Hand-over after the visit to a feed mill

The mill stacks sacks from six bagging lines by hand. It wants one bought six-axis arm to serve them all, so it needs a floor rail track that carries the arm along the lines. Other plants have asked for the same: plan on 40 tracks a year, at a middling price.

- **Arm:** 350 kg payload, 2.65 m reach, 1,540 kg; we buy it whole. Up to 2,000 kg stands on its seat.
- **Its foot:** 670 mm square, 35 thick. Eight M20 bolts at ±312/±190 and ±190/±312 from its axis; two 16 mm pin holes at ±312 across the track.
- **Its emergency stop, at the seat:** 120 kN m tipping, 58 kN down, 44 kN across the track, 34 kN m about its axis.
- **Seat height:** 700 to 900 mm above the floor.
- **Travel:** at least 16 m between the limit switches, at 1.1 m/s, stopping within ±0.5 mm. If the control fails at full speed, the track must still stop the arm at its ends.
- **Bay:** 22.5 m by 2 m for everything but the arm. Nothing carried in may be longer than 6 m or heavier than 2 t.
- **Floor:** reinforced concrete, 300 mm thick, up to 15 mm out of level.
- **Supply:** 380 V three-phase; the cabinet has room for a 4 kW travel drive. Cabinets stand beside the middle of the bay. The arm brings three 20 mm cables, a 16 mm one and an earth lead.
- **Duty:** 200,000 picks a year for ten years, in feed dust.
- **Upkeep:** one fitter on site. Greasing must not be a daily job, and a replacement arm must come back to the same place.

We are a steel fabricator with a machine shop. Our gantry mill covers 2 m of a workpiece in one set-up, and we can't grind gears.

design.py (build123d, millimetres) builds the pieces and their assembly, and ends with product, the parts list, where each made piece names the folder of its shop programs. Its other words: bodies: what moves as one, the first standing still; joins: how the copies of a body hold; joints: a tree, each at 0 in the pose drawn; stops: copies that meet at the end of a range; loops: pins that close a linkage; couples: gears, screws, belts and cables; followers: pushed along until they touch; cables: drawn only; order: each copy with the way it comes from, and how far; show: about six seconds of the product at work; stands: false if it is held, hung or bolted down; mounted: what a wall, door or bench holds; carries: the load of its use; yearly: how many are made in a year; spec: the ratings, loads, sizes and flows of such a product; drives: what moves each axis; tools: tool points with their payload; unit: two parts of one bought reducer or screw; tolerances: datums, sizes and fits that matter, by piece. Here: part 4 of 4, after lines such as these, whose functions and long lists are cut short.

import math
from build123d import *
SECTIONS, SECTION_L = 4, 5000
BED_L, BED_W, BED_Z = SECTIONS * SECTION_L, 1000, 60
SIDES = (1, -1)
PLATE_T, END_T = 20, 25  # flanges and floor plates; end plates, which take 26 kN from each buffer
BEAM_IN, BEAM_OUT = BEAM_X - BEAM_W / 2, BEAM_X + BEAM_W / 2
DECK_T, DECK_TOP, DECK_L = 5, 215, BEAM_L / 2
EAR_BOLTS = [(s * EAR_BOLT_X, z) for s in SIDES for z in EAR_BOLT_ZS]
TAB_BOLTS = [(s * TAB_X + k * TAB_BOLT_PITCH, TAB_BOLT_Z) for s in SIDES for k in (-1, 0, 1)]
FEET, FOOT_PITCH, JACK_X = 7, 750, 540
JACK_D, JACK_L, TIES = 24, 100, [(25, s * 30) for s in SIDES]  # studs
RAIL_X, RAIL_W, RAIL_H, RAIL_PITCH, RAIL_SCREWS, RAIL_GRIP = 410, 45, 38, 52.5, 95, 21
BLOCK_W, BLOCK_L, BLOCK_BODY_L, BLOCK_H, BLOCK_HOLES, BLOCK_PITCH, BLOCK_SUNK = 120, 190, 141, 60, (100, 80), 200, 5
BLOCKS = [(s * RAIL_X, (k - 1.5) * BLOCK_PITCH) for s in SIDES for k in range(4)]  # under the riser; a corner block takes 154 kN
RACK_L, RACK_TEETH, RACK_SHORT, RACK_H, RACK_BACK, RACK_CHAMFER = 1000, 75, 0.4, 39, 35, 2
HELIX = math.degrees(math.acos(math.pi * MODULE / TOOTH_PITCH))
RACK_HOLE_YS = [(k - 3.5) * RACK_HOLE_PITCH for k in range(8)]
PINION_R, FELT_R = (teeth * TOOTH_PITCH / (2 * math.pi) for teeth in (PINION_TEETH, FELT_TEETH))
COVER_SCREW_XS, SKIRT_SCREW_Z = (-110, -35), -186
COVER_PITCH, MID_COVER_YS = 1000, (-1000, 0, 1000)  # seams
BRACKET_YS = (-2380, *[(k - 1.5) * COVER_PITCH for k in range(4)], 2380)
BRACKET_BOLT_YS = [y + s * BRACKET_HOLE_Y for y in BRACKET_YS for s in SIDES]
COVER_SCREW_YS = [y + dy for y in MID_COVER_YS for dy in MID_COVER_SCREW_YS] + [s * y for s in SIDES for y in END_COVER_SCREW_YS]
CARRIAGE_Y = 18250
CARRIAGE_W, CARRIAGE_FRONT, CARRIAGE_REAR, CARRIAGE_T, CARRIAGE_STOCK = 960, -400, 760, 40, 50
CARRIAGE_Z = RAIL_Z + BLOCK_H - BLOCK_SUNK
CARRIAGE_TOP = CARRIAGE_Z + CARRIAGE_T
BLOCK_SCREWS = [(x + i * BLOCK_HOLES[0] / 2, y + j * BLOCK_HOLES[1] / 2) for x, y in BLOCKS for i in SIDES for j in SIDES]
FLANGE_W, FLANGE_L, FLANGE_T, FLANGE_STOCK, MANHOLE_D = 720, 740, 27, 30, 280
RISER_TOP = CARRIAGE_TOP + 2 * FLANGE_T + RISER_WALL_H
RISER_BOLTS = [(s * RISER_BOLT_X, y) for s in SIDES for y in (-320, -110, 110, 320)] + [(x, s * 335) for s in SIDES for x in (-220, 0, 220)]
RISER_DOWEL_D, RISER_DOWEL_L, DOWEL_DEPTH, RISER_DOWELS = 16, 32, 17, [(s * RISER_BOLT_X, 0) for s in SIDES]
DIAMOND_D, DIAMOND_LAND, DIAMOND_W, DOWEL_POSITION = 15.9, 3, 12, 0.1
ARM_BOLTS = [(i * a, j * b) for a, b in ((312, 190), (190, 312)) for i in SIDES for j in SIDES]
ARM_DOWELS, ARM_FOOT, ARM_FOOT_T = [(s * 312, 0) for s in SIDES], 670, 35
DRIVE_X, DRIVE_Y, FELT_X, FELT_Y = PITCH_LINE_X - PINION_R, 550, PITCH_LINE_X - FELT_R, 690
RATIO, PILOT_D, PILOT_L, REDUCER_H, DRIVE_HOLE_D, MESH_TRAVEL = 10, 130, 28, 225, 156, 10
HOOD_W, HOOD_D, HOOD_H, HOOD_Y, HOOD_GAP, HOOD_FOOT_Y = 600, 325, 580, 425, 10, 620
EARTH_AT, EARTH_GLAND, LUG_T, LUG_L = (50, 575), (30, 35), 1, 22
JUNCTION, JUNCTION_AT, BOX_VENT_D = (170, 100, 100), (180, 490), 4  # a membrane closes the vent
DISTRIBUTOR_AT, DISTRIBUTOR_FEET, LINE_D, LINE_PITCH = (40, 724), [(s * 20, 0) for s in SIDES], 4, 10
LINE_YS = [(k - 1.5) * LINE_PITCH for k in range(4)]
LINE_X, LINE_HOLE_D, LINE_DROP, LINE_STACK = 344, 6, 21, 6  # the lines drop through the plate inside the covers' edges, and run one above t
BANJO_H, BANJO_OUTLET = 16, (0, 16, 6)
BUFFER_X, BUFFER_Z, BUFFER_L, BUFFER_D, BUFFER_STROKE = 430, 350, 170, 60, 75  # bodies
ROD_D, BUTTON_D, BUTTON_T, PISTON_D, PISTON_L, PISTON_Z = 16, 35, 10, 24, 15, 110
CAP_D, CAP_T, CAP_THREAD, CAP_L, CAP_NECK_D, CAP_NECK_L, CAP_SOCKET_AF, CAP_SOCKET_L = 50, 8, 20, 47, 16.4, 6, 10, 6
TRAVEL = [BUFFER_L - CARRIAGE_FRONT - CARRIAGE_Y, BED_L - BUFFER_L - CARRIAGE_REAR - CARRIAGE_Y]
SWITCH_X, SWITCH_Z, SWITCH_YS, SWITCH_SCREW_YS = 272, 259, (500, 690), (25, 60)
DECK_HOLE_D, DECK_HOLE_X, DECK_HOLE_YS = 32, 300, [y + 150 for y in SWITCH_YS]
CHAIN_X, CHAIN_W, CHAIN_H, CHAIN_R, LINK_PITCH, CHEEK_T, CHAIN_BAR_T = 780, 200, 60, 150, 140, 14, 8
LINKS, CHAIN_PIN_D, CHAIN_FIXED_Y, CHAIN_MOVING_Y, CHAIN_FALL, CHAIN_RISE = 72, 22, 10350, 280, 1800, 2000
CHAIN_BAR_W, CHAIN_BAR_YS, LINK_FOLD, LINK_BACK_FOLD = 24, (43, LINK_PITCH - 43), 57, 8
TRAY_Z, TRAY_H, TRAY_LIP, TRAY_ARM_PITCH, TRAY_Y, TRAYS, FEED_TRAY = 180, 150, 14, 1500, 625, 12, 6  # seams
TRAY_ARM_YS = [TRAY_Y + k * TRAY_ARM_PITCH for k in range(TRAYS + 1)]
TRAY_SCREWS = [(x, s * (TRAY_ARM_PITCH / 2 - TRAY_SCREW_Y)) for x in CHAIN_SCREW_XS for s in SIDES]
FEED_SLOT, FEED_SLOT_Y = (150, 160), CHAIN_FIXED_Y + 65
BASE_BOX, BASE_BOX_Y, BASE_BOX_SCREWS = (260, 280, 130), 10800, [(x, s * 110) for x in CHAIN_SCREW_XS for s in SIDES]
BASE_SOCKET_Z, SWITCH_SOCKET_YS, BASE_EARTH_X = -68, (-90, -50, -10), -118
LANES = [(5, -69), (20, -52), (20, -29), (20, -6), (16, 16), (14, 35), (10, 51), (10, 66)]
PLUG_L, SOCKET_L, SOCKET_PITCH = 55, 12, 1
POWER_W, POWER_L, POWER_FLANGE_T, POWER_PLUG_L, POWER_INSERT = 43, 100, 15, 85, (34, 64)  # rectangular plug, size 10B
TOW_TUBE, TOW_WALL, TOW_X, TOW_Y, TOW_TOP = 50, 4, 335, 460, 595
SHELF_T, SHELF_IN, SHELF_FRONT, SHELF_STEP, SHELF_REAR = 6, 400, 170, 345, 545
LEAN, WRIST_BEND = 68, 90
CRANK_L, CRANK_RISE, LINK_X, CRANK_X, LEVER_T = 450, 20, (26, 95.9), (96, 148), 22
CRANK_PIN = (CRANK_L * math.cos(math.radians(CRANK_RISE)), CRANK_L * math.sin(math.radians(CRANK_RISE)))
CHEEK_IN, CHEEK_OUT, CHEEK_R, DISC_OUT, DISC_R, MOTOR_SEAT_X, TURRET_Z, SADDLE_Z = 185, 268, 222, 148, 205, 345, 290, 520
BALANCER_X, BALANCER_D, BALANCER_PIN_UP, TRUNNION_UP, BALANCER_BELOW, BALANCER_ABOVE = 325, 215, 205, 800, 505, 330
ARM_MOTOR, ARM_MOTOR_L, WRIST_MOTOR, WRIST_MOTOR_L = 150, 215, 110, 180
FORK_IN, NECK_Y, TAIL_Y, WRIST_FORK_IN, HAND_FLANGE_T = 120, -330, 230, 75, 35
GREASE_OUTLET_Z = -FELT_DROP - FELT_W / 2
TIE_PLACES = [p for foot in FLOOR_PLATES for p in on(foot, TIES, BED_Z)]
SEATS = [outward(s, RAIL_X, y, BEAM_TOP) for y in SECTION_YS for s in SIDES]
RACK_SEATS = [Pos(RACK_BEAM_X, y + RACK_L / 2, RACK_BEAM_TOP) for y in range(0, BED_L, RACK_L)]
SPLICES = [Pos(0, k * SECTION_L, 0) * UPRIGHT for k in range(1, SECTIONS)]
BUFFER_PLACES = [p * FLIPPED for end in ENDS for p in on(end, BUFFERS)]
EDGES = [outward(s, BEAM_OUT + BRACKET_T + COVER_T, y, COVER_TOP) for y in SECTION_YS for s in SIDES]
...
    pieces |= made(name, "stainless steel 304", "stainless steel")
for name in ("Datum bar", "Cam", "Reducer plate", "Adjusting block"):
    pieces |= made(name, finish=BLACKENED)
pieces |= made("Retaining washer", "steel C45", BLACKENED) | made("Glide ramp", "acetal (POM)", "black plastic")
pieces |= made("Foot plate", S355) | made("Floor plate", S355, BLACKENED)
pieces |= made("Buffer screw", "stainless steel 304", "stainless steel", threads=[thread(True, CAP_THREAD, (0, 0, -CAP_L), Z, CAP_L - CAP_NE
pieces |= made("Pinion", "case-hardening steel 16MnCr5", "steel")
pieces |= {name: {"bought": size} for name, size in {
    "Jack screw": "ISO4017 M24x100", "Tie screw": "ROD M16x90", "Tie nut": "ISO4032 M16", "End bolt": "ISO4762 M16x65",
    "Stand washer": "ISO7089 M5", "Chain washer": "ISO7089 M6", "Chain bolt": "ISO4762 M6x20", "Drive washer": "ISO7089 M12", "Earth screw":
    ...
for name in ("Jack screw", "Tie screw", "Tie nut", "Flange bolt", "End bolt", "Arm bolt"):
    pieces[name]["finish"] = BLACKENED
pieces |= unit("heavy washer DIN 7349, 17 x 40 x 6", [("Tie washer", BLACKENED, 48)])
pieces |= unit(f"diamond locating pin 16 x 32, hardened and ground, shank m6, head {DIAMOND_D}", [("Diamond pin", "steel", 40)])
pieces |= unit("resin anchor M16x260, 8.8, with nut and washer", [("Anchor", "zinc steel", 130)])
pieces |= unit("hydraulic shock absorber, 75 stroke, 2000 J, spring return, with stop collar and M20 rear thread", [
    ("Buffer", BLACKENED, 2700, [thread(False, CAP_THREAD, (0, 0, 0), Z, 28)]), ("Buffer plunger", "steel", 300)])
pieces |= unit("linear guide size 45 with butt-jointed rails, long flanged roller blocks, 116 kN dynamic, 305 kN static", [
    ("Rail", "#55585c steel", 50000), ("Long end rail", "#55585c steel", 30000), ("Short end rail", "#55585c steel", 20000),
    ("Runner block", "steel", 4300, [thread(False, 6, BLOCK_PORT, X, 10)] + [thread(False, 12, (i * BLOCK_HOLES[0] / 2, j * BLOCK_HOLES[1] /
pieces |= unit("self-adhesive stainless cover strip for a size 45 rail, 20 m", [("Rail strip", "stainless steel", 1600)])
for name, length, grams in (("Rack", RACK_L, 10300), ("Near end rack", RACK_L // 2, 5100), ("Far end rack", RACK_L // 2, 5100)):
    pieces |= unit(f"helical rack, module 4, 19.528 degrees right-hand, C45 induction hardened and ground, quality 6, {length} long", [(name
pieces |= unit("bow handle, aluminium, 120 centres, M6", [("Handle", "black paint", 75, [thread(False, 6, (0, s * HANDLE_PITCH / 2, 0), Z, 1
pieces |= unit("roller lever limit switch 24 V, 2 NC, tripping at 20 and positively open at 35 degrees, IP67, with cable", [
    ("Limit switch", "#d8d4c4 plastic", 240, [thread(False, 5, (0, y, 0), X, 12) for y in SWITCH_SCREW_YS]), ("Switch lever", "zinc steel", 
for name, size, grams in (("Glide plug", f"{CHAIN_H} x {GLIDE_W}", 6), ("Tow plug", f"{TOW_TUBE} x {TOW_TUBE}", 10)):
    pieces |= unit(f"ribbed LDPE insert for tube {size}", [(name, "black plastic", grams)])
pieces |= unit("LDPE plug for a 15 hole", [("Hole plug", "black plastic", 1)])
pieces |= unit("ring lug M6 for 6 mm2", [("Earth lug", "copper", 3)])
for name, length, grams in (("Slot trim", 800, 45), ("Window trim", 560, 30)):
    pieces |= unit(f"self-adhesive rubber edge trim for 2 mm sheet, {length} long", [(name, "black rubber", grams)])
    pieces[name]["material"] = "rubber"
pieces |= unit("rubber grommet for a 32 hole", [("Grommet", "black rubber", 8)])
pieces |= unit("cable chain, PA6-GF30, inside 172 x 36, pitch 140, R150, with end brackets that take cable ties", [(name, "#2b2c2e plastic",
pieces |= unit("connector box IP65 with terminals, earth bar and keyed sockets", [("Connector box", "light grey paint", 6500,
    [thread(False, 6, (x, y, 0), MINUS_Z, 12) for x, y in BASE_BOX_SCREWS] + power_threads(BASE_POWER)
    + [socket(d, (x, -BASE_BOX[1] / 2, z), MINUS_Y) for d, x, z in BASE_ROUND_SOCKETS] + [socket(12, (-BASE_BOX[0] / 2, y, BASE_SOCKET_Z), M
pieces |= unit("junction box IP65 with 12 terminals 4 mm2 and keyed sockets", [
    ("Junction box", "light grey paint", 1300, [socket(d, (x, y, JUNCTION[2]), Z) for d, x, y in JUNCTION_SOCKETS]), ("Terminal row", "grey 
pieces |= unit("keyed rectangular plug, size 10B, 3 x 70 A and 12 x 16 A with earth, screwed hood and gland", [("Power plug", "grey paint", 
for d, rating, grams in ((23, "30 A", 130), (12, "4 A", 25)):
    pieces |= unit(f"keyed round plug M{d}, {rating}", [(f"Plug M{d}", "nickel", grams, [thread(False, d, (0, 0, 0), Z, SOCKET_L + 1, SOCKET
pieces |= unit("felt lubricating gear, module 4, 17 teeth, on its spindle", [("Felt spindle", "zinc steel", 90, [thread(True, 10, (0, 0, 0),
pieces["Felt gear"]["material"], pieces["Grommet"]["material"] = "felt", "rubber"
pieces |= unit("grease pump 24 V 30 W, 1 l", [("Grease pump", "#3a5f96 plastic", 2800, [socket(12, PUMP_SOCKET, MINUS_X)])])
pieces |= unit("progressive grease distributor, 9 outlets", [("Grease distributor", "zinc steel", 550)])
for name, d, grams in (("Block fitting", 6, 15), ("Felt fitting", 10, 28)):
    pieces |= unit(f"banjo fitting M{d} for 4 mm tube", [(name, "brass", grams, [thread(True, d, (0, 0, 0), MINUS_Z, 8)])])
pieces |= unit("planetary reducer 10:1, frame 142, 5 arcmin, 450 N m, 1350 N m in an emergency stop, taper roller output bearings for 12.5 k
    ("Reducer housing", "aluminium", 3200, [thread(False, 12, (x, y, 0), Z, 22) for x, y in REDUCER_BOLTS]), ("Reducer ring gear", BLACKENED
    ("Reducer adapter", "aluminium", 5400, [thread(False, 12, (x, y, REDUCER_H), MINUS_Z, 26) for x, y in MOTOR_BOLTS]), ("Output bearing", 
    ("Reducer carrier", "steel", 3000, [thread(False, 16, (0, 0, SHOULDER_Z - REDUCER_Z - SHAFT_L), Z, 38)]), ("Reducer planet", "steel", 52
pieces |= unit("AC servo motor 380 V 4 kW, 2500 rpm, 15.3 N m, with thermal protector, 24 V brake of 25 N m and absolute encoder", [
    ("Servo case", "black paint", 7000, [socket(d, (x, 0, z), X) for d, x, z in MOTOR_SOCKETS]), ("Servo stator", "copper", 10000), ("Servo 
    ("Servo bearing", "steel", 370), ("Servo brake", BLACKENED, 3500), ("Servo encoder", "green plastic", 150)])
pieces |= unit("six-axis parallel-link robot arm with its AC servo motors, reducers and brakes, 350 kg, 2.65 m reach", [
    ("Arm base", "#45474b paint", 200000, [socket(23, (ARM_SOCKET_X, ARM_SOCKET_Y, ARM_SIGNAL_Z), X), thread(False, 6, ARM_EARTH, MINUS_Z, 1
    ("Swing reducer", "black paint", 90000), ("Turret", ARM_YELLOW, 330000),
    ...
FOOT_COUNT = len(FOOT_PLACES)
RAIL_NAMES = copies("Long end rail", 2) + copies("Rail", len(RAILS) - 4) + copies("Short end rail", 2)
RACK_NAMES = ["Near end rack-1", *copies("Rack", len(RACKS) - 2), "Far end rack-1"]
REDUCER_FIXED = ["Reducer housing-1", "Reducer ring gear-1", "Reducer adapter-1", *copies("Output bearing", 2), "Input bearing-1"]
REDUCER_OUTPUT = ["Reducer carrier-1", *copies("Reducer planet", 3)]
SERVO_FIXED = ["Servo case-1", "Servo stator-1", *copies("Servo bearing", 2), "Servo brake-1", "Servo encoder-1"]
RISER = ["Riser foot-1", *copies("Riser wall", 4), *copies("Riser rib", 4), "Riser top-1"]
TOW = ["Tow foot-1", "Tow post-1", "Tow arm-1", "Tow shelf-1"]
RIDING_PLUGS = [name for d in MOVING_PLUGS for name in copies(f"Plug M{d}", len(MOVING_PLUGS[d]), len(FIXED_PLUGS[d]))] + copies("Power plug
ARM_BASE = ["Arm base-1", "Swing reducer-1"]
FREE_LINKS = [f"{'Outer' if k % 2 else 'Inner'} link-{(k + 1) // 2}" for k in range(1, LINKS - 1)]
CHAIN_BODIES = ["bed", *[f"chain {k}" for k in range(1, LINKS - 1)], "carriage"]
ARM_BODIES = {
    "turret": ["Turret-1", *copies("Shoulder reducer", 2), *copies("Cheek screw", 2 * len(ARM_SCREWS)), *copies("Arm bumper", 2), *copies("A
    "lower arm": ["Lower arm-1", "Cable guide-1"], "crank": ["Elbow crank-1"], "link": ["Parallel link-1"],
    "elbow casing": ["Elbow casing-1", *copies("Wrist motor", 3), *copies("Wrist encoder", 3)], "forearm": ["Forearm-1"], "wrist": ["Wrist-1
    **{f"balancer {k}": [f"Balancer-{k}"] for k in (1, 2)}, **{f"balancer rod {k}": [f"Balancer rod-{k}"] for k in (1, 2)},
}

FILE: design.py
bodies = {
    "bed": ["Main beam-1"],
    "carriage": ["Carriage plate-1", *copies("Runner block", len(BLOCKS)), *copies("Block screw", len(BLOCK_SCREWS)), *copies("Cam", 2), *copies("Cam screw", 4), "Felt spindle-1", "Pinion guard-1",
                 *copies("Guard end", 2), *copies("Drive washer", 4), "Hole plug-1", *copies("Earth lug", 2, 1), *copies("Earth screw", 2, 1), *copies("Handle", 2), *copies("Handle screw", 4), "Window trim-1", *copies("Chain washer", 2, 2),
                 *copies("Angle foot", 3), *copies("Fitting screw", 10), *RISER, *copies("Riser bolt", len(RISER_BOLTS)), *copies("Riser dowel", 2), *copies("Diamond pin", 2), "Datum bar-1", *copies("Datum screw", 2), *copies("Arm bolt", 8),
                 "Reducer plate-1", *copies("Reducer screw", 4), *copies("Drive screw", 8), "Adjusting block-1", *copies("Adjuster screw", 2), "Mesh screw-1", "Mesh nut-1", *REDUCER_FIXED, *SERVO_FIXED,
                 "Junction box-1", "Terminal row-1", "Grease pump-1", "Grease distributor-1", *copies("Distributor screw", 2), *copies("Block fitting", len(BLOCKS)), "Felt fitting-1", "Hood-1", "Hood lid-1",
                 *TOW, "Tow plug-1", *copies("Tow bolt", 2), "Moving end link-1", *copies("Chain screw", 2), *RIDING_PLUGS, *ARM_BASE],
    # The planets also spin on their pins; here they go round with the carrier
    "pinion": [*REDUCER_OUTPUT, "Pinion-1", "Retaining washer-1", "Pinion screw-1"],
    "rotor": ["Servo rotor-1", "Reducer sun-1", "Clamp screw-1"],
    "felt gear": ["Felt gear-1"],
    **{f"lever {k}": [f"Switch lever-{k}"] for k in (1, 2, 3)},
    **{f"plunger {k}": [f"Buffer plunger-{k}"] for k in (1, 2, 3, 4)},
    **ARM_BODIES,
    **{body: [link] for body, link in zip(CHAIN_BODIES[1:], FREE_LINKS)},
}

# Sections are MAG welded, the long seams in stitches from both sides in turn, and straightened to 3 mm; then their seats and ends are milled and drilled.
# On site the sections are lined up to a straightedge in the rails' grooves; the twelve bolts of a splice then hold it by friction.
joins, order = [], [put(copies("Floor plate", FOOT_COUNT)), put(copies("Anchor", 2 * FOOT_COUNT), travel=140)]
DECKS = ["End deck-1", *copies("Deck", 2 * SECTIONS - 2), "Far end deck-1"]
for k in range(SECTIONS):
    beams, flanges = (copies(name, 2, 2 * k) for name in ("Main beam", "Section flange"))
    seats = [copies("Rail seat", 2, 2 * n) + copies("Middle rail seat", 1, n) for n in (2 * k, 2 * k + 1)]
    cross, decks, rack_beam, rack_seat = copies("Cross member", FEET, FEET * k), DECKS[2 * k:2 * k + 2], [f"Rack beam-{k + 1}"], copies("Rack seat", SECTION_L // RACK_L, SECTION_L // RACK_L * k)
    arms = [n + 1 for n, y in enumerate(TRAY_ARM_YS) if y // SECTION_L == k]
    joins += welds(cross + flanges + decks, beams) + welds(rack_beam, decks + flanges) + welds(rack_seat, rack_beam)
    joins += welds(cross[:FEET // 2 + 1], decks[:1]) + welds(cross[FEET // 2:], decks[1:])
    steps = [put(beams), put(cross, travel=200), put(decks[:1]), put(decks[1:]), put(rack_beam), put(flanges[:1], MINUS_Y), put(flanges[1:], Y), put(seats[0] + seats[1] + rack_seat)]
    for side, (beam, seat, way) in enumerate(zip(beams, seats, (X, MINUS_X))):
        feet, gussets = (copies(name, FEET, FEET * (2 * k + side)) for name in ("Foot plate", "Foot gusset"))
        joins += welds(seat + feet + gussets, [beam]) + [[gusset, foot, "weld"] for gusset, foot in zip(gussets, feet)]
        steps += [put(feet, way, 200), put(gussets, way, 150)]
    for n in arms:
        joins += welds([f"Tray arm-{n}", f"Tray gusset-{n}"], beams[:1]) + welds([f"Tray gusset-{n}"], [f"Tray arm-{n}"])
    steps += [put([f"Tray arm-{n}" for n in arms], X), put([f"Tray gusset-{n}" for n in arms], X, 420), put(copies("Jack screw", 2 * FEET, 2 * FEET * k), travel=130)]
    order += [{"group": f"section {k + 1}", "steps": steps}, put([f"@section {k + 1}"], travel=400)]

SPLICE_BOLTS = len(SPLICES) * len(EAR_BOLTS + TAB_BOLTS)
GLIDE_TRAYS = [("Feed tray-1", copies("Short glide bar", 2))] + [(f"Tray-{k + 1}", copies("Glide bar", 2, 2 * (k - FEED_TRAY))) for k in range(FEED_TRAY, TRAYS - 1)]
joins += [[f"Rail strip-{n % 2 + 1}", rail, "glue"] for n, rail in enumerate(RAIL_NAMES)]
joins += [[f"{pin}-{n}", plate, "press"] for pin in ("Riser dowel", "Diamond pin") for n, plate in ((1, "Carriage plate-1"), (2, "Riser top-1"))]
joins += [join for tray, bars in GLIDE_TRAYS for join in welds(bars, [tray])]
joins += welds(copies("Riser wall", 4) + copies("Riser rib", 4), ["Riser foot-1"]) + welds(copies("Riser wall", 4), ["Riser top-1"])
joins += [[f"Riser wall-{n + 1}", f"Riser wall-{(n + 1) % 4 + 1}", "weld"] for n in range(4)] + [[f"Riser rib-{n + 1}", f"Riser wall-{(n + 3) % 4 + 1}", "weld"] for n in range(4)]
joins += [[a, b, "weld"] for a, b in zip(TOW, TOW[1:])] + welds(["Angle foot-1", *copies("Guard end", 2)], ["Pinion guard-1"]) + welds(["Angle foot-2", "Angle foot-3", "Hood lid-1"], ["Hood-1"])
joins += [["Slot trim-1", "Feed tray-1", "glue"], ["Window trim-1", "Hood-1", "glue"]]
# Plugs are drawn at the size of their seats, without the ribs' interference
joins += [["Hole plug-1", "Reducer adapter-1", "press"]]
joins += [[plug, tube, "press"] for plug, tube in zip([*copies("Glide plug", 2), "Tow plug-1"], [*GLIDE_TRAYS[-1][1], "Tow arm-1"])]
joins += [["Reducer sun-1", "Servo rotor-1", "clamp"], ["Grommet-1", DECKS[0], "snap"], ["Grommet-2", DECKS[-1], "snap"]]


def by_side(name, per_edge, skip=0):
    """The copies along the bed's right edge, and those along its left."""
    return [[n for k in range(side, len(EDGES), 2) for n in copies(name, per_edge, skip + k * per_edge)] for side in (0, 1)]


def lifted_out(name, places, lift):
    """Bolts under an overhang come in from their own side, or down in front of the drive, then drop into their holes."""
    ways = [[round(math.copysign(abs(x) > abs(y), x)), round(math.copysign(abs(y) > abs(x), y)), 0] for x, y in places]
    routes = [(way, [[300 * v for v in way]]) for way in (X, MINUS_X, MINUS_Y)] + [(Y, [[0, 85, 0], [0, 0, 1000]])]
    return [{"put": [f"{name}-{n + 1}" for n, own in enumerate(ways) if own == way], "path": [[0, 0, lift], *route]} for way, route in routes]


TOP_SCREWS = len(EDGES) * len(COVER_SCREW_YS) * len(COVER_SCREW_XS)
order += [
    put(copies("Flange bolt", SPLICE_BOLTS), MINUS_Y, 70), put(copies("Flange nut", SPLICE_BOLTS), Y, 30),
    put(copies("Tie screw", len(TIE_PLACES)), travel=70),
    *[{"put": washers, "path": [[0, 0, 36], [side * 80, 0, 0]]} for side, washers in zip(SIDES, by_side("Tie washer", FEET * len(TIES)))], put(copies("Tie nut", len(TIE_PLACES)), travel=35),
    *[put([rail]) for rail in RAIL_NAMES], put(copies("Rail screw", len(SEATS) * RAIL_SCREWS), travel=65), put(copies("Rail strip", 2), travel=20),
    put(RACK_NAMES[::2], travel=60), put(RACK_NAMES[1::2], travel=60), put(copies("Rack screw", len(RACK_SEATS) * len(RACK_HOLE_YS)), travel=60),
    put(copies("Grommet", 2), travel=20), put(copies("Switch stand", 3)), put(copies("Stand washer", 6), travel=20), put(copies("Stand screw", 6), travel=20),
    *[put([f"Limit switch-{n}", f"Switch lever-{n}"]) for n in (1, 2, 3)], put(copies("Stand washer", 6, 6), MINUS_X, 20), put(copies("Switch screw", 6), MINUS_X, 20),
    put(copies("Runner block", len(BLOCKS)), Y, BED_L - CARRIAGE_Y - CARRIAGE_FRONT), put(copies("Block fitting", 4), MINUS_X, 20), put(copies("Block fitting", 4, 4), X, 20),
    {"group": "guard", "steps": [put(["Pinion guard-1"]), put(["Guard end-1"], MINUS_Y), put(["Guard end-2"], Y), put(["Angle foot-1"], MINUS_X)]},
    {"group": "carriage", "steps": [put(["Carriage plate-1"]), put(copies("Cam", 2), MINUS_Z), put(copies("Cam screw", 4), MINUS_Z, 55), put(["Felt spindle-1", "Felt gear-1"], MINUS_Z),
                                    put(["@guard"], MINUS_Z), put(copies("Fitting screw", 2), MINUS_Z, 20), put(["Riser dowel-1", "Diamond pin-1"], travel=40)]},
    # The plate comes down beside the rack, moves over into mesh, and settles on the blocks along the slope of the teeth.
    {"put": ["@carriage"], "path": [[0, -(BLOCK_SUNK + 0.5) * math.tan(math.radians(HELIX)), BLOCK_SUNK + 0.5], [-MESH_TRAVEL, 0, 0], [0, 0, 200]]}, put(copies("Block screw", len(BLOCK_SCREWS)), travel=70),
    {"group": "drive", "steps": [put(REDUCER_FIXED + REDUCER_OUTPUT + ["Reducer sun-1"]), put(["Reducer plate-1"], MINUS_Z, 130), put(copies("Reducer screw", 4), MINUS_Z, 50),
                                 put(["Pinion-1"], MINUS_Z), put(["Retaining washer-1"], MINUS_Z, 20), put(["Pinion screw-1"], MINUS_Z, 50)]},
    {"put": ["@drive"], "path": [[-MESH_TRAVEL, 0, 0], [0, 0, 200]]},
    {"group": "adjuster", "steps": [put(["Mesh screw-1"]), put(["Mesh nut-1"], X, 60), put(["Adjusting block-1"], X, 60)]},
    put(["@adjuster"]), put(copies("Adjuster screw", 2), travel=50), put(copies("Drive washer", 4), travel=20), put(copies("Drive screw", 4), travel=50),
    put(SERVO_FIXED + ["Servo rotor-1"], travel=120), put(copies("Drive screw", 4, 4), travel=50), put(["Clamp screw-1"], MINUS_X, 110), put(["Hole plug-1"], MINUS_X, 20),
    put(["Junction box-1", "Terminal row-1"]), put(["Grease pump-1", "Grease distributor-1"]), put(copies("Fitting screw", 4, 6), travel=20), put(copies("Distributor screw", 2), travel=50),
    put(["Felt fitting-1"], travel=20), put(copies("Earth lug", 2), travel=20), put(copies("Earth screw", 2), travel=20),
    {"group": "riser", "steps": [put(RISER[:1]), *[put([wall], travel=400) for wall in RISER[1:5]], put(RISER[5:9], travel=400), put(RISER[9:]), put(["Riser dowel-2", "Diamond pin-2"], travel=40)]},
    put(["@riser"]), *lifted_out("Riser bolt", RISER_BOLTS, 60),
    {"group": "tow bracket", "steps": [put(TOW[:1]), put(TOW[1:2]), put(TOW[2:3]), put(TOW[3:])]}, put(["@tow bracket"]), put(copies("Tow bolt", 2), travel=40),
    put(ARM_BASE + [name for names in ARM_BODIES.values() for name in names], travel=300), *lifted_out("Arm bolt", ARM_BOLTS, 65),
    put(["Datum bar-1"], MINUS_Y), put(copies("Datum screw", 2), travel=40), put(["Earth lug-3"], travel=20), put(["Earth screw-3"], travel=20),
]
for n, way, back in ((0, MINUS_Y, Y), (1, Y, MINUS_Y)):
    plate, ends = ("End plate-1", "Far end plate-1")[n], len(EAR_BOLTS)
    order += [{"group": f"end {n + 1}", "steps": [put([plate]), put(copies("Buffer screw", 2, 2 * n), way, 50), put(copies("Buffer", 2, 2 * n) + copies("Buffer plunger", 2, 2 * n), back, 40)]}, put([f"@end {n + 1}"], way, 280),
              put(copies("End bolt", ends, n * ends), way, 75), put(copies("Flange nut", ends, SPLICE_BOLTS + n * ends), back, 30)]
for way, brackets, screws in zip((X, MINUS_X), by_side("Cover bracket", len(BRACKET_YS)), by_side("Bracket screw", len(BRACKET_BOLT_YS))):
    order += [put(brackets, way, 130), put(screws, way, 25)]
for name, count in (("Middle cover", len(MID_COVER_YS)), ("Right end cover", 1), ("Left end cover", 1)):
    order += [{"put": covers, "path": [[0, 0, 80], [side * 200, 0, 0]]} for side, covers in zip(SIDES, by_side(name, count))]
order += [put(copies("Cover screw", TOP_SCREWS), travel=15), *[put(screws, way, 15) for way, screws in zip((X, MINUS_X), by_side("Cover screw", len(COVER_SCREW_YS), TOP_SCREWS))]]
for n, (tray, bars) in enumerate(GLIDE_TRAYS):
    order.append({"group": f"glide tray {n + 1}", "steps": [put([tray]), put(bars, travel=160)]})
order += [
    put(copies("Tray", FEED_TRAY)), *[{"put": [f"@glide tray {n + 1}"], "path": [[0, 0, 10], [500, 0, 0]]} for n in range(len(GLIDE_TRAYS))],
    put(copies("Glide plug", 2), Y, 20), put(["Tow plug-1"], X, 20),
    put(copies("Glide ramp", 2), travel=160), put(copies("Ramp screw", 2), X, 25), put(copies("Ramp screw", 2, 2), MINUS_X, 25),
    put(["Connector box-1"], X, 300), put(copies("Tray screw", TRAYS * len(TRAY_SCREWS) + len(BASE_BOX_SCREWS)), travel=20),
    # The trims are strips that are pushed on along the edge, bit by bit
    {"put": ["Slot trim-1"], "in_place": "opened"},
    put(["Fixed end link-1", *FREE_LINKS, "Moving end link-1"], travel=160), put(copies("Chain washer", 4), travel=15), put(copies("Chain bolt", 2) + copies("Chain screw", 2), travel=25), put(copies("Chain nut", 2), MINUS_Z, 15),
    *[put([f"Plug M{d}-{n + 1}"], [round(v) for v in place.z_axis.direction], 20) for d in FIXED_PLUGS for n, place in enumerate(FIXED_PLUGS[d] + MOVING_PLUGS[d])],
    *[step for n, way in enumerate((MINUS_Y, X)) for step in (put(copies("Power plug", 3, 3 * n), way, 20), put(copies("Plug screw", 6, 6 * n), way, 30))],
    {"group": "hood", "steps": [put(["Hood-1"]), put(["Hood lid-1"], MINUS_Y), put(["Angle foot-2"], X), put(["Angle foot-3"], MINUS_X), put(copies("Handle", 2)), put(copies("Handle screw", 4), MINUS_Z, 20)]},
    put(["@hood"], travel=600), {"put": ["Window trim-1"], "in_place": "opened"}, put(copies("Fitting screw", 4, 2), travel=20),
]


def hinge(name, on_body, moves, place, axis, **more):
    return {"name": name, "type": "hinge", "on": on_body, "moves": moves, "at": spot(place), "axis": axis, **more}


joints = [
    {"name": "travel", "type": "slide", "on": "bed", "moves": "carriage", "at": spot(UNDER, RAIL_X, 0, -BLOCK_H / 2), "axis": Y, "range": TRAVEL},
    hinge("pinion", "carriage", "pinion", REDUCER, Z), hinge("rotor", "carriage", "rotor", MOTOR, Z), hinge("felt gear", "carriage", "felt gear", FELT, Z),
    *[hinge(f"lever {n + 1}", "bed", f"lever {n + 1}", Pos(SWITCH_X + 30, y, SWITCH_Z), [way, 0, 0], range=[0, 60]) for n, (way, y) in enumerate(SWITCHES)],
    *[{"name": f"plunger {n + 1}", "type": "slide", "on": "bed", "moves": f"plunger {n + 1}", "at": spot(place, 0, 0, PISTON_Z + PISTON_L), "axis": [-round(v) for v in place.z_axis.direction], "range": [0, BUFFER_STROKE]} for n, place in enumerate(BUFFER_PLACES)],
    hinge("swing", "carriage", "turret", ARM * Pos(0, 0, TURRET_Z), Z, range=[-180, 180]),
    # The parallel link ties the two: the lower arm leans right back only with the elbow folded. The elbow counts from the lower arm.
    hinge("shoulder", "turret", "lower arm", SHOULDER * Pos(-DISC_OUT, 0, 0), X, range=[-75 - LEAN, 75 - LEAN], after={"elbow": 106}),
    hinge("elbow", "lower arm", "elbow casing", ELBOW, X, range=[-13, 108]),
    hinge("crank", "turret", "crank", SHOULDER * Pos(DISC_OUT, 0, 0), X),
    hinge("link", "crank", "link", SHOULDER * Pos(sum(LINK_X) / 2, *CRANK_PIN), X),
    hinge("roll", "elbow casing", "forearm", FOREARM, Y, range=[-360, 360]),
    hinge("bend", "forearm", "wrist", WRIST, X, range=[-122 - WRIST_BEND, 122 - WRIST_BEND]),
    hinge("flange", "wrist", "tool flange", TOOL * Pos(0, 0, -HAND_FLANGE_T), Z, range=[-360, 360]),
    *[hinge(f"balancer {n + 1}", "lower arm", f"balancer {n + 1}", place, X) for n, place in enumerate(BALANCERS)],
    *[{"name": f"balancer rod {n + 1}", "type": "slide", "on": f"balancer {n + 1}", "moves": f"balancer rod {n + 1}", "at": spot(place, 0, 0, -BALANCER_BELOW), "axis": list(place.z_axis.direction), "range": [-30, 155]} for n, place in enumerate(BALANCERS)],
    *[hinge(CHAIN_BODIES[k + 1], *CHAIN_BODIES[k:k + 2], CHAIN[k + 1], X, limp=True, range=[-LINK_FOLD - bend, LINK_BACK_FOLD * (k > 0) - bend]) for k, bend in enumerate(CHAIN_BENDS[:-1])],
]


def cable(d, *runs, finish="black rubber"):
    return {"d": d, "finish": finish, "through": [point for run in runs for point in run]}


def fixed(*points):
    return [["bed", list(place), way] for place, way in points]


def riding(*points):
    return [["carriage", [x, CARRIAGE_Y + y, z], way] for (x, y, z), way in points]


def tip(plug, body, leaving, length=PLUG_L):
    return [[body, spot(plug, 0, 0, length), [round(v) * (1 if leaving else -1) for v in plug.z_axis.direction]]]


def through_chain(lane, start, shelf_y):
    """From the connector box up through the tray's slot, through the chain, and along the tow shelf at that y."""
    across, lying = LANES[lane][1], TOW_TOP + SHELF_T + 12
    slot = fixed(((CHAIN_X + across, FEED_SLOT_Y + 10, TRAY_Z - 5), [0, -0.8, 0.6]))
    inside = [[body, spot(link, across, LINK_PITCH / 2, 0), list(link.y_axis.direction)] for body, link in zip(CHAIN_BODIES, CHAIN)]
    return start + slot + inside + riding(((CHAIN_X + across - shelf_y + CHAIN_MOVING_Y, shelf_y, lying), MINUS_X), ((SHELF_IN + 45, shelf_y, lying), MINUS_X))


def arm_power_cable(n):
    """It climbs between riser and hood; the lowest plug takes the innermost cable."""
    x, y, lane = 290 + 25 * n, 384 + 22 * n, n + 1
    way_up = riding(((x, y, 740), Z), ((x, y, RISER_TOP + 20 * n), Z))
    return cable(LANES[lane][0], through_chain(lane, tip(POWER_PLUGS[n], "bed", True, POWER_PLUG_L), y), way_up, tip(POWER_PLUGS[n + 3], "carriage", False, POWER_PLUG_L))


def switch_cable(n, x, over):
    """From a switch through the deck, then on the floor under the bed; over: it passes above its neighbour."""
    way, y = SWITCHES[n]
    along, hole_y, socket_y = [0, way, 0], BED_L / 2 - way * (BED_L / 2 - DECK_HOLE_YS[way < 0]), BASE_BOX_Y + SWITCH_SOCKET_YS[n]
    above = [((SWITCH_X + 13, y + way * dy, SWITCH_Z + 30), along) for dy in (170, 280)] if over else []
    return cable(7, fixed(((SWITCH_X + 20, y + way * 87, SWITCH_Z), along), *above, ((x, hole_y, DECK_TOP + 5), MINUS_Z), ((x, hole_y, 70), MINUS_Z), ((x, hole_y + way * 66, 4), along),
                          ((x, socket_y - way * 70, 4), along), ((x + 70, socket_y, 4), X), ((BEAM_OUT - 30, socket_y, 4), X)), tip(SWITCH_SOCKETS[n], "bed", False))


def grease_line(side, n):
    """From the distributor under the hood's edge, down through the plate and forward to a block; n counts from the rear."""
    y, z, under, out = DISTRIBUTOR_AT[1] + LINE_YS[n], CARRIAGE_TOP + 3.5, CARRIAGE_Z - LINE_DROP - n * LINE_STACK, [side, 0, 0]
    x, outlet = side * LINE_X, spot(BLOCK_FITTINGS[(3 if side > 0 else 7) - n], *BANJO_OUTLET)
    above = [((DISTRIBUTOR_AT[0] + side * 40, y, z), out), ((side * HOOD_W / 2, y, z), out), ((x - side * 14, y, z + 12), out), ((x, y, z - 2), MINUS_Z)]
    below = [((x, y, under + LINE_DROP), MINUS_Z), ((x, y - LINE_DROP, under), MINUS_Y), ((x, outlet[1] - CARRIAGE_Y + 70, under), MINUS_Y)]
    return cable(LINE_D, riding(*above, *below), [["carriage", outlet, MINUS_Y]], finish="white plastic")


def beside_turret(side, d, points):
    return cable(d, [["turret", spot(SHOULDER, side * x, 0, z), [side * u, 0, w]] for (x, z), (u, w) in points])


def shoulder_cable(side, along, d, drop):
    """From a plug under a shoulder motor into the turret's side."""
    x, z = MOTOR_SEAT_X + along * ARM_MOTOR_L, -0.75 * ARM_MOTOR
    return beside_turret(side, d, [((x, z), (0, -1)), (((x + CHEEK_OUT) / 2, (z - drop) / 2), (-0.8, -0.6)), ((CHEEK_OUT, -drop), (-1, 0))])


def encoder_lead(side):
    """From a shoulder motor's encoder to the plug beside it."""
    x = MOTOR_SEAT_X + ARM_MOTOR_L
    return beside_turret(side, 5, [((x + 38, -44), (0, -1)), ((x + 20, -95), (-0.7, -0.7)), ((x - 11, -104), (-1, 0))])


def run_down_the_aisle(stride, strides, swing_from, swing_to):
    rolling = CHAIN_BODIES[1:-6]
    return [{"move": {"travel": -k * stride, "swing": swing_from + (swing_to - swing_from) * k / strides, **{name: round(now - drawn, 4) for name, now, drawn in zip(rolling, chain_bends(-k * stride), CHAIN_BENDS)}},
             "seconds": 0.1, "steady": True} for k in range(1, strides + 1)]


product = {
    "name": "Floor rail track for a robot arm",
    "yearly": 40,
    "pieces": pieces,
    "bodies": bodies,
    "joins": joins,
    "joints": joints,
    "stops": [{"joint": "travel", "at": TRAVEL[0], "between": ["Carriage plate-1", "Buffer-1"]}, {"joint": "travel", "at": TRAVEL[1], "between": ["Carriage plate-1", "Buffer-3"]}],
    "loops": [{"between": ["link", "elbow casing"], "at": spot(ELBOW, sum(LINK_X) / 2, *CRANK_PIN), "axis": X},
              *[{"between": [f"balancer rod {n + 1}", "turret"], "at": spot(eye), "axis": X} for n, eye in enumerate(BALANCER_EYES)],
              {"between": CHAIN_BODIES[-2:], "at": spot(CHAIN[-1]), "axis": X}],
    # Pinion and felt gear run along the whole row of racks; each couple names the one that they stand on
    "couples": [
        {"follows": "pinion", "drive": "travel", "ratio": -math.degrees(1 / PINION_R), "between": ["Pinion-1", RACK_NAMES[round((CARRIAGE_Y + DRIVE_Y) / RACK_L)]]},
        {"follows": "felt gear", "drive": "travel", "ratio": -math.degrees(1 / FELT_R), "between": ["Felt gear-1", RACK_NAMES[round((CARRIAGE_Y + FELT_Y) / RACK_L)]]},
        {"follows": "rotor", "drive": "pinion", "ratio": RATIO, "between": ["Reducer sun-1", "Reducer planet-1"], "unit": True},
    ],
    "followers": [{"joint": f"lever {n}", "between": [f"Switch lever-{n}", "Cam-1" if n == 1 else "Cam-2"], "toward": -1} for n in (1, 2, 3)]
    + [{"joint": f"plunger {n}", "between": [f"Buffer plunger-{n}", "Carriage plate-1"], "toward": -1} for n in (1, 2, 3, 4)],
    # Travel: 15.3 N m (45 peak) x 10 x 0.9 on a pinion of radius 42.4; 2500 rpm / 10 x 266.7 a turn.
    # The arm's ratings are estimates for its class. Stretched out and loaded, its shoulder bears 15.3 kN m;
    # the two spring balancers, at about 25 kN each on a lever of 205, take 10 of these.
    # Its axes are driven by the six motors through reducers that aren't drawn; "by" names the pieces on the two sides of each
    "drives": [
        {"joint": "travel", "by": ["Servo stator-1", "Servo rotor-1"], "rated": 3200, "peak": 9500, "speed": 1100, "brake": True},
        {"joint": "swing", "by": ["Swing reducer-1", "Turret-1"], "rated": 5000, "peak": 12500, "speed": 100, "brake": True},
        {"joint": "shoulder", "by": ["Shoulder reducer-2", "Lower arm-1"], "rated": 7000, "peak": 17500, "speed": 95, "brake": True},
        {"joint": "elbow", "by": ["Shoulder reducer-1", "Elbow crank-1"], "with": "shoulder", "rated": 7000, "peak": 17500, "speed": 95, "brake": True},
        {"joint": "roll", "by": ["Wrist motor-1", "Forearm-1"], "rated": 1960, "peak": 3900, "speed": 105, "brake": True},
        {"joint": "bend", "by": ["Forearm-1", "Wrist-1"], "rated": 1960, "peak": 3900, "speed": 105, "brake": True},
        {"joint": "flange", "by": ["Wrist-1", "Tool flange-1"], "rated": 890, "peak": 1800, "speed": 170, "brake": True},
    ],
    "tools": [{"on": "Tool flange-1", "at": spot(TOOL), "payload_kg": 350}],

    # Supply: 380 V three-phase to the floor cabinets, which are left out; all ends at the connector box.
    # There a 16 A breaker guards the servo drive, a 63 A breaker the arm's controller, and a 4 A fuse each 24 V line.
    # Earth: 6 mm2 leads from the connector box to the bed and to the arm's base, and from the junction box to the carriage; the sections' flanges meet bare.
    # Travel motor: servo drive, 380 V, 9 A rated and 27 A peak, on 4 x 2.5 mm2 with earth, by the junction box.
    # Brake: 24 V 1.5 A from the drive's brake relay, on a pair in the same cable. Encoder: 5 V 0.2 A, on its own screened cable.
    # Grease pump: 24 V 1.3 A from a PLC output, by the junction box. Home switch: 24 V 10 mA, to the drive's input.
    # Limit switches: 24 V 10 mA; their two NC contacts go to the two channels of the safety relay, which stops the drive and takes its torque off.
    # Arm: three screened power cables from its controller's amplifiers, which limit the currents. Each feeds one main motor (26 A rated, 65 A peak,
    # on 4 x 6 mm2 with earth), one wrist motor (8 A rated, 16 A peak, on 3 x 1.5 mm2) and their brakes (24 V 1.5 A, on two pairs of 0.75 mm2).
    # Encoders and safety signals have a fourth cable. The arm's inner harness is its maker's.
    # The cell's two-channel stop buttons and gate switches take the torque off track and arm in the cabinets, and the brakes fall in.
    # Cables are tied at both end links and to the tow shelf, and grease lines are clipped down; ties and clips aren't drawn
    "cables": [
        cable(5, [["bed", spot(EARTH_POINTS[0], 0, -LUG_L, 3.5), MINUS_Y], ["bed", spot(CONNECTOR_BOX, BASE_EARTH_X, BASE_BOX[1] / 2 + 8, BASE_SOCKET_Z), MINUS_Y]], finish="green plastic"),
        cable(5, [["carriage", spot(EARTH_POINTS[1], 0, -LUG_L, 3.5), MINUS_Y], ["carriage", spot(JUNCTION_BOX, -JUNCTION[0] / 2 - 8, *EARTH_GLAND), X]], finish="green plastic"),
        cable(LANES[0][0], through_chain(0, fixed((spot(CONNECTOR_BOX, BASE_EARTH_X, -BASE_BOX[1] / 2 - 8, BASE_SOCKET_Z), MINUS_Y)), 366), riding(((385, 366, 690), Z), ((385, 366, 920), Z)),
              [["carriage", spot(EARTH_POINTS[2], 0, -LUG_L - 130, 3.5), MINUS_X], ["carriage", spot(EARTH_POINTS[2], 0, -LUG_L, 3.5), MINUS_X]], finish="green plastic"),
        *[arm_power_cable(n) for n in range(3)],
        cable(LANES[4][0], through_chain(4, tip(LANE_SOCKETS[0], "bed", True), 448), riding(((365, 448, 700), Z), ((365, 448, 860), Z)), tip(SIGNAL_SOCKET, "carriage", False)),
        cable(LANES[5][0], through_chain(5, tip(LANE_SOCKETS[1], "bed", True), 465), riding(((HOOD_W / 2, 465, 610), MINUS_X)), tip(BOX_SOCKETS[0], "carriage", False)),
        cable(LANES[6][0], through_chain(6, tip(LANE_SOCKETS[2], "bed", True), 500), riding(((HOOD_W / 2, 500, 610), MINUS_X)), tip(BOX_SOCKETS[1], "carriage", False)),
        cable(LANES[7][0], through_chain(7, tip(LANE_SOCKETS[3], "bed", True), 522), riding(((HOOD_W / 2 - 10, 522, 615), MINUS_X), ((210, 530, 695), Z), ((200, 545, 790), Z)), tip(SERVO_SOCKETS[1], "carriage", False)),
        cable(LANES[5][0], tip(BOX_SOCKETS[2], "carriage", True), riding(((140, 510, 700), Z)), tip(SERVO_SOCKETS[0], "carriage", False), finish="orange rubber"),
        cable(7, tip(BOX_SOCKETS[3], "carriage", True), riding(((95, 550, 585), [-0.7, 0.7, 0]), ((45, 610, 500), MINUS_Z)), tip(PUMP_PLUG, "carriage", False)),
        switch_cable(0, DECK_HOLE_X, False), switch_cable(1, DECK_HOLE_X - 5, True), switch_cable(2, DECK_HOLE_X + 5, False),
        cable(6, riding(((130, 660, CARRIAGE_TOP + 25), MINUS_X), ((90, 668, 445), Z), ((66, 690, 478), [-0.7, 0.7, 0]), ((40, 714, CARRIAGE_TOP + 40), MINUS_Z)), finish="white plastic"),
        cable(LINE_D, riding(((40, 734, CARRIAGE_TOP + 40), Z), ((10, 725, 448), [-0.9, -0.4, 0]), ((-25, 695, 415), MINUS_Z)), [["carriage", spot(FELT_FITTING, *BANJO_OUTLET), MINUS_X]], finish="white plastic"),
        *[grease_line(side, n) for side in SIDES for n in range(4)],
        *[shoulder_cable(side, along, d, drop) for side in SIDES for along, d, drop in ((0.88, 14, 290), (0.22, 12, 215))],
        *[encoder_lead(side) for side in SIDES],
    ],
    "order": order,
    "tolerances": {name: {"features": [{"at": [x, y, z], "size": "H7", "position": DOWEL_POSITION} for x, y in holes]} for name, holes, z in (
        ("Carriage plate", RISER_DOWELS, CARRIAGE_T - DOWEL_DEPTH / 2), ("Riser foot", RISER_DOWELS, DOWEL_DEPTH / 2), ("Riser top", ARM_DOWELS, FLANGE_T - DOWEL_DEPTH / 2))},
    "show": [
        {"move": {"shoulder": -45, "elbow": 45, "swing": -90}, "seconds": 1.2},
        {"move": {"shoulder": -22, "elbow": 55, "bend": -33, "flange": 90}, "seconds": 0.7},
        {"move": {"shoulder": -60, "elbow": 55, "bend": 5}, "seconds": 0.7},
        *run_down_the_aisle(2 * LINK_PITCH, 34, -90, 90),
        {"move": {"shoulder": -22, "elbow": 55, "bend": -33, "roll": 20, "flange": 0}, "seconds": 0.9},
    ],
    "stands": False,
    "mounted": copies("Floor plate", FOOT_COUNT) + copies("Anchor", 2 * FOOT_COUNT),
    "carries": [{"on": ["Riser top-1"], "newtons": 20000}],
    "spec": {
        "size": [None, BED_L + 2 * (END_T + CAP_T), None], "grams": 7800000, "volts": 380, "watts": 4000,
        "loads": [{"on": "End plate-1", "newtons": 26000, "way": MINUS_Y, "at": [BUFFER_X, 0, BUFFER_Z]}, {"joint": "pinion", "newton_metres": 600}],
        "flows": [{"of": "grease", "in": spot(CARRIAGE, FELT_X, FELT_Y, -10), "out": spot(UNDER, FELT_X + 4, FELT_Y, GREASE_OUTLET_Z), "bore": 2}],
    },
}
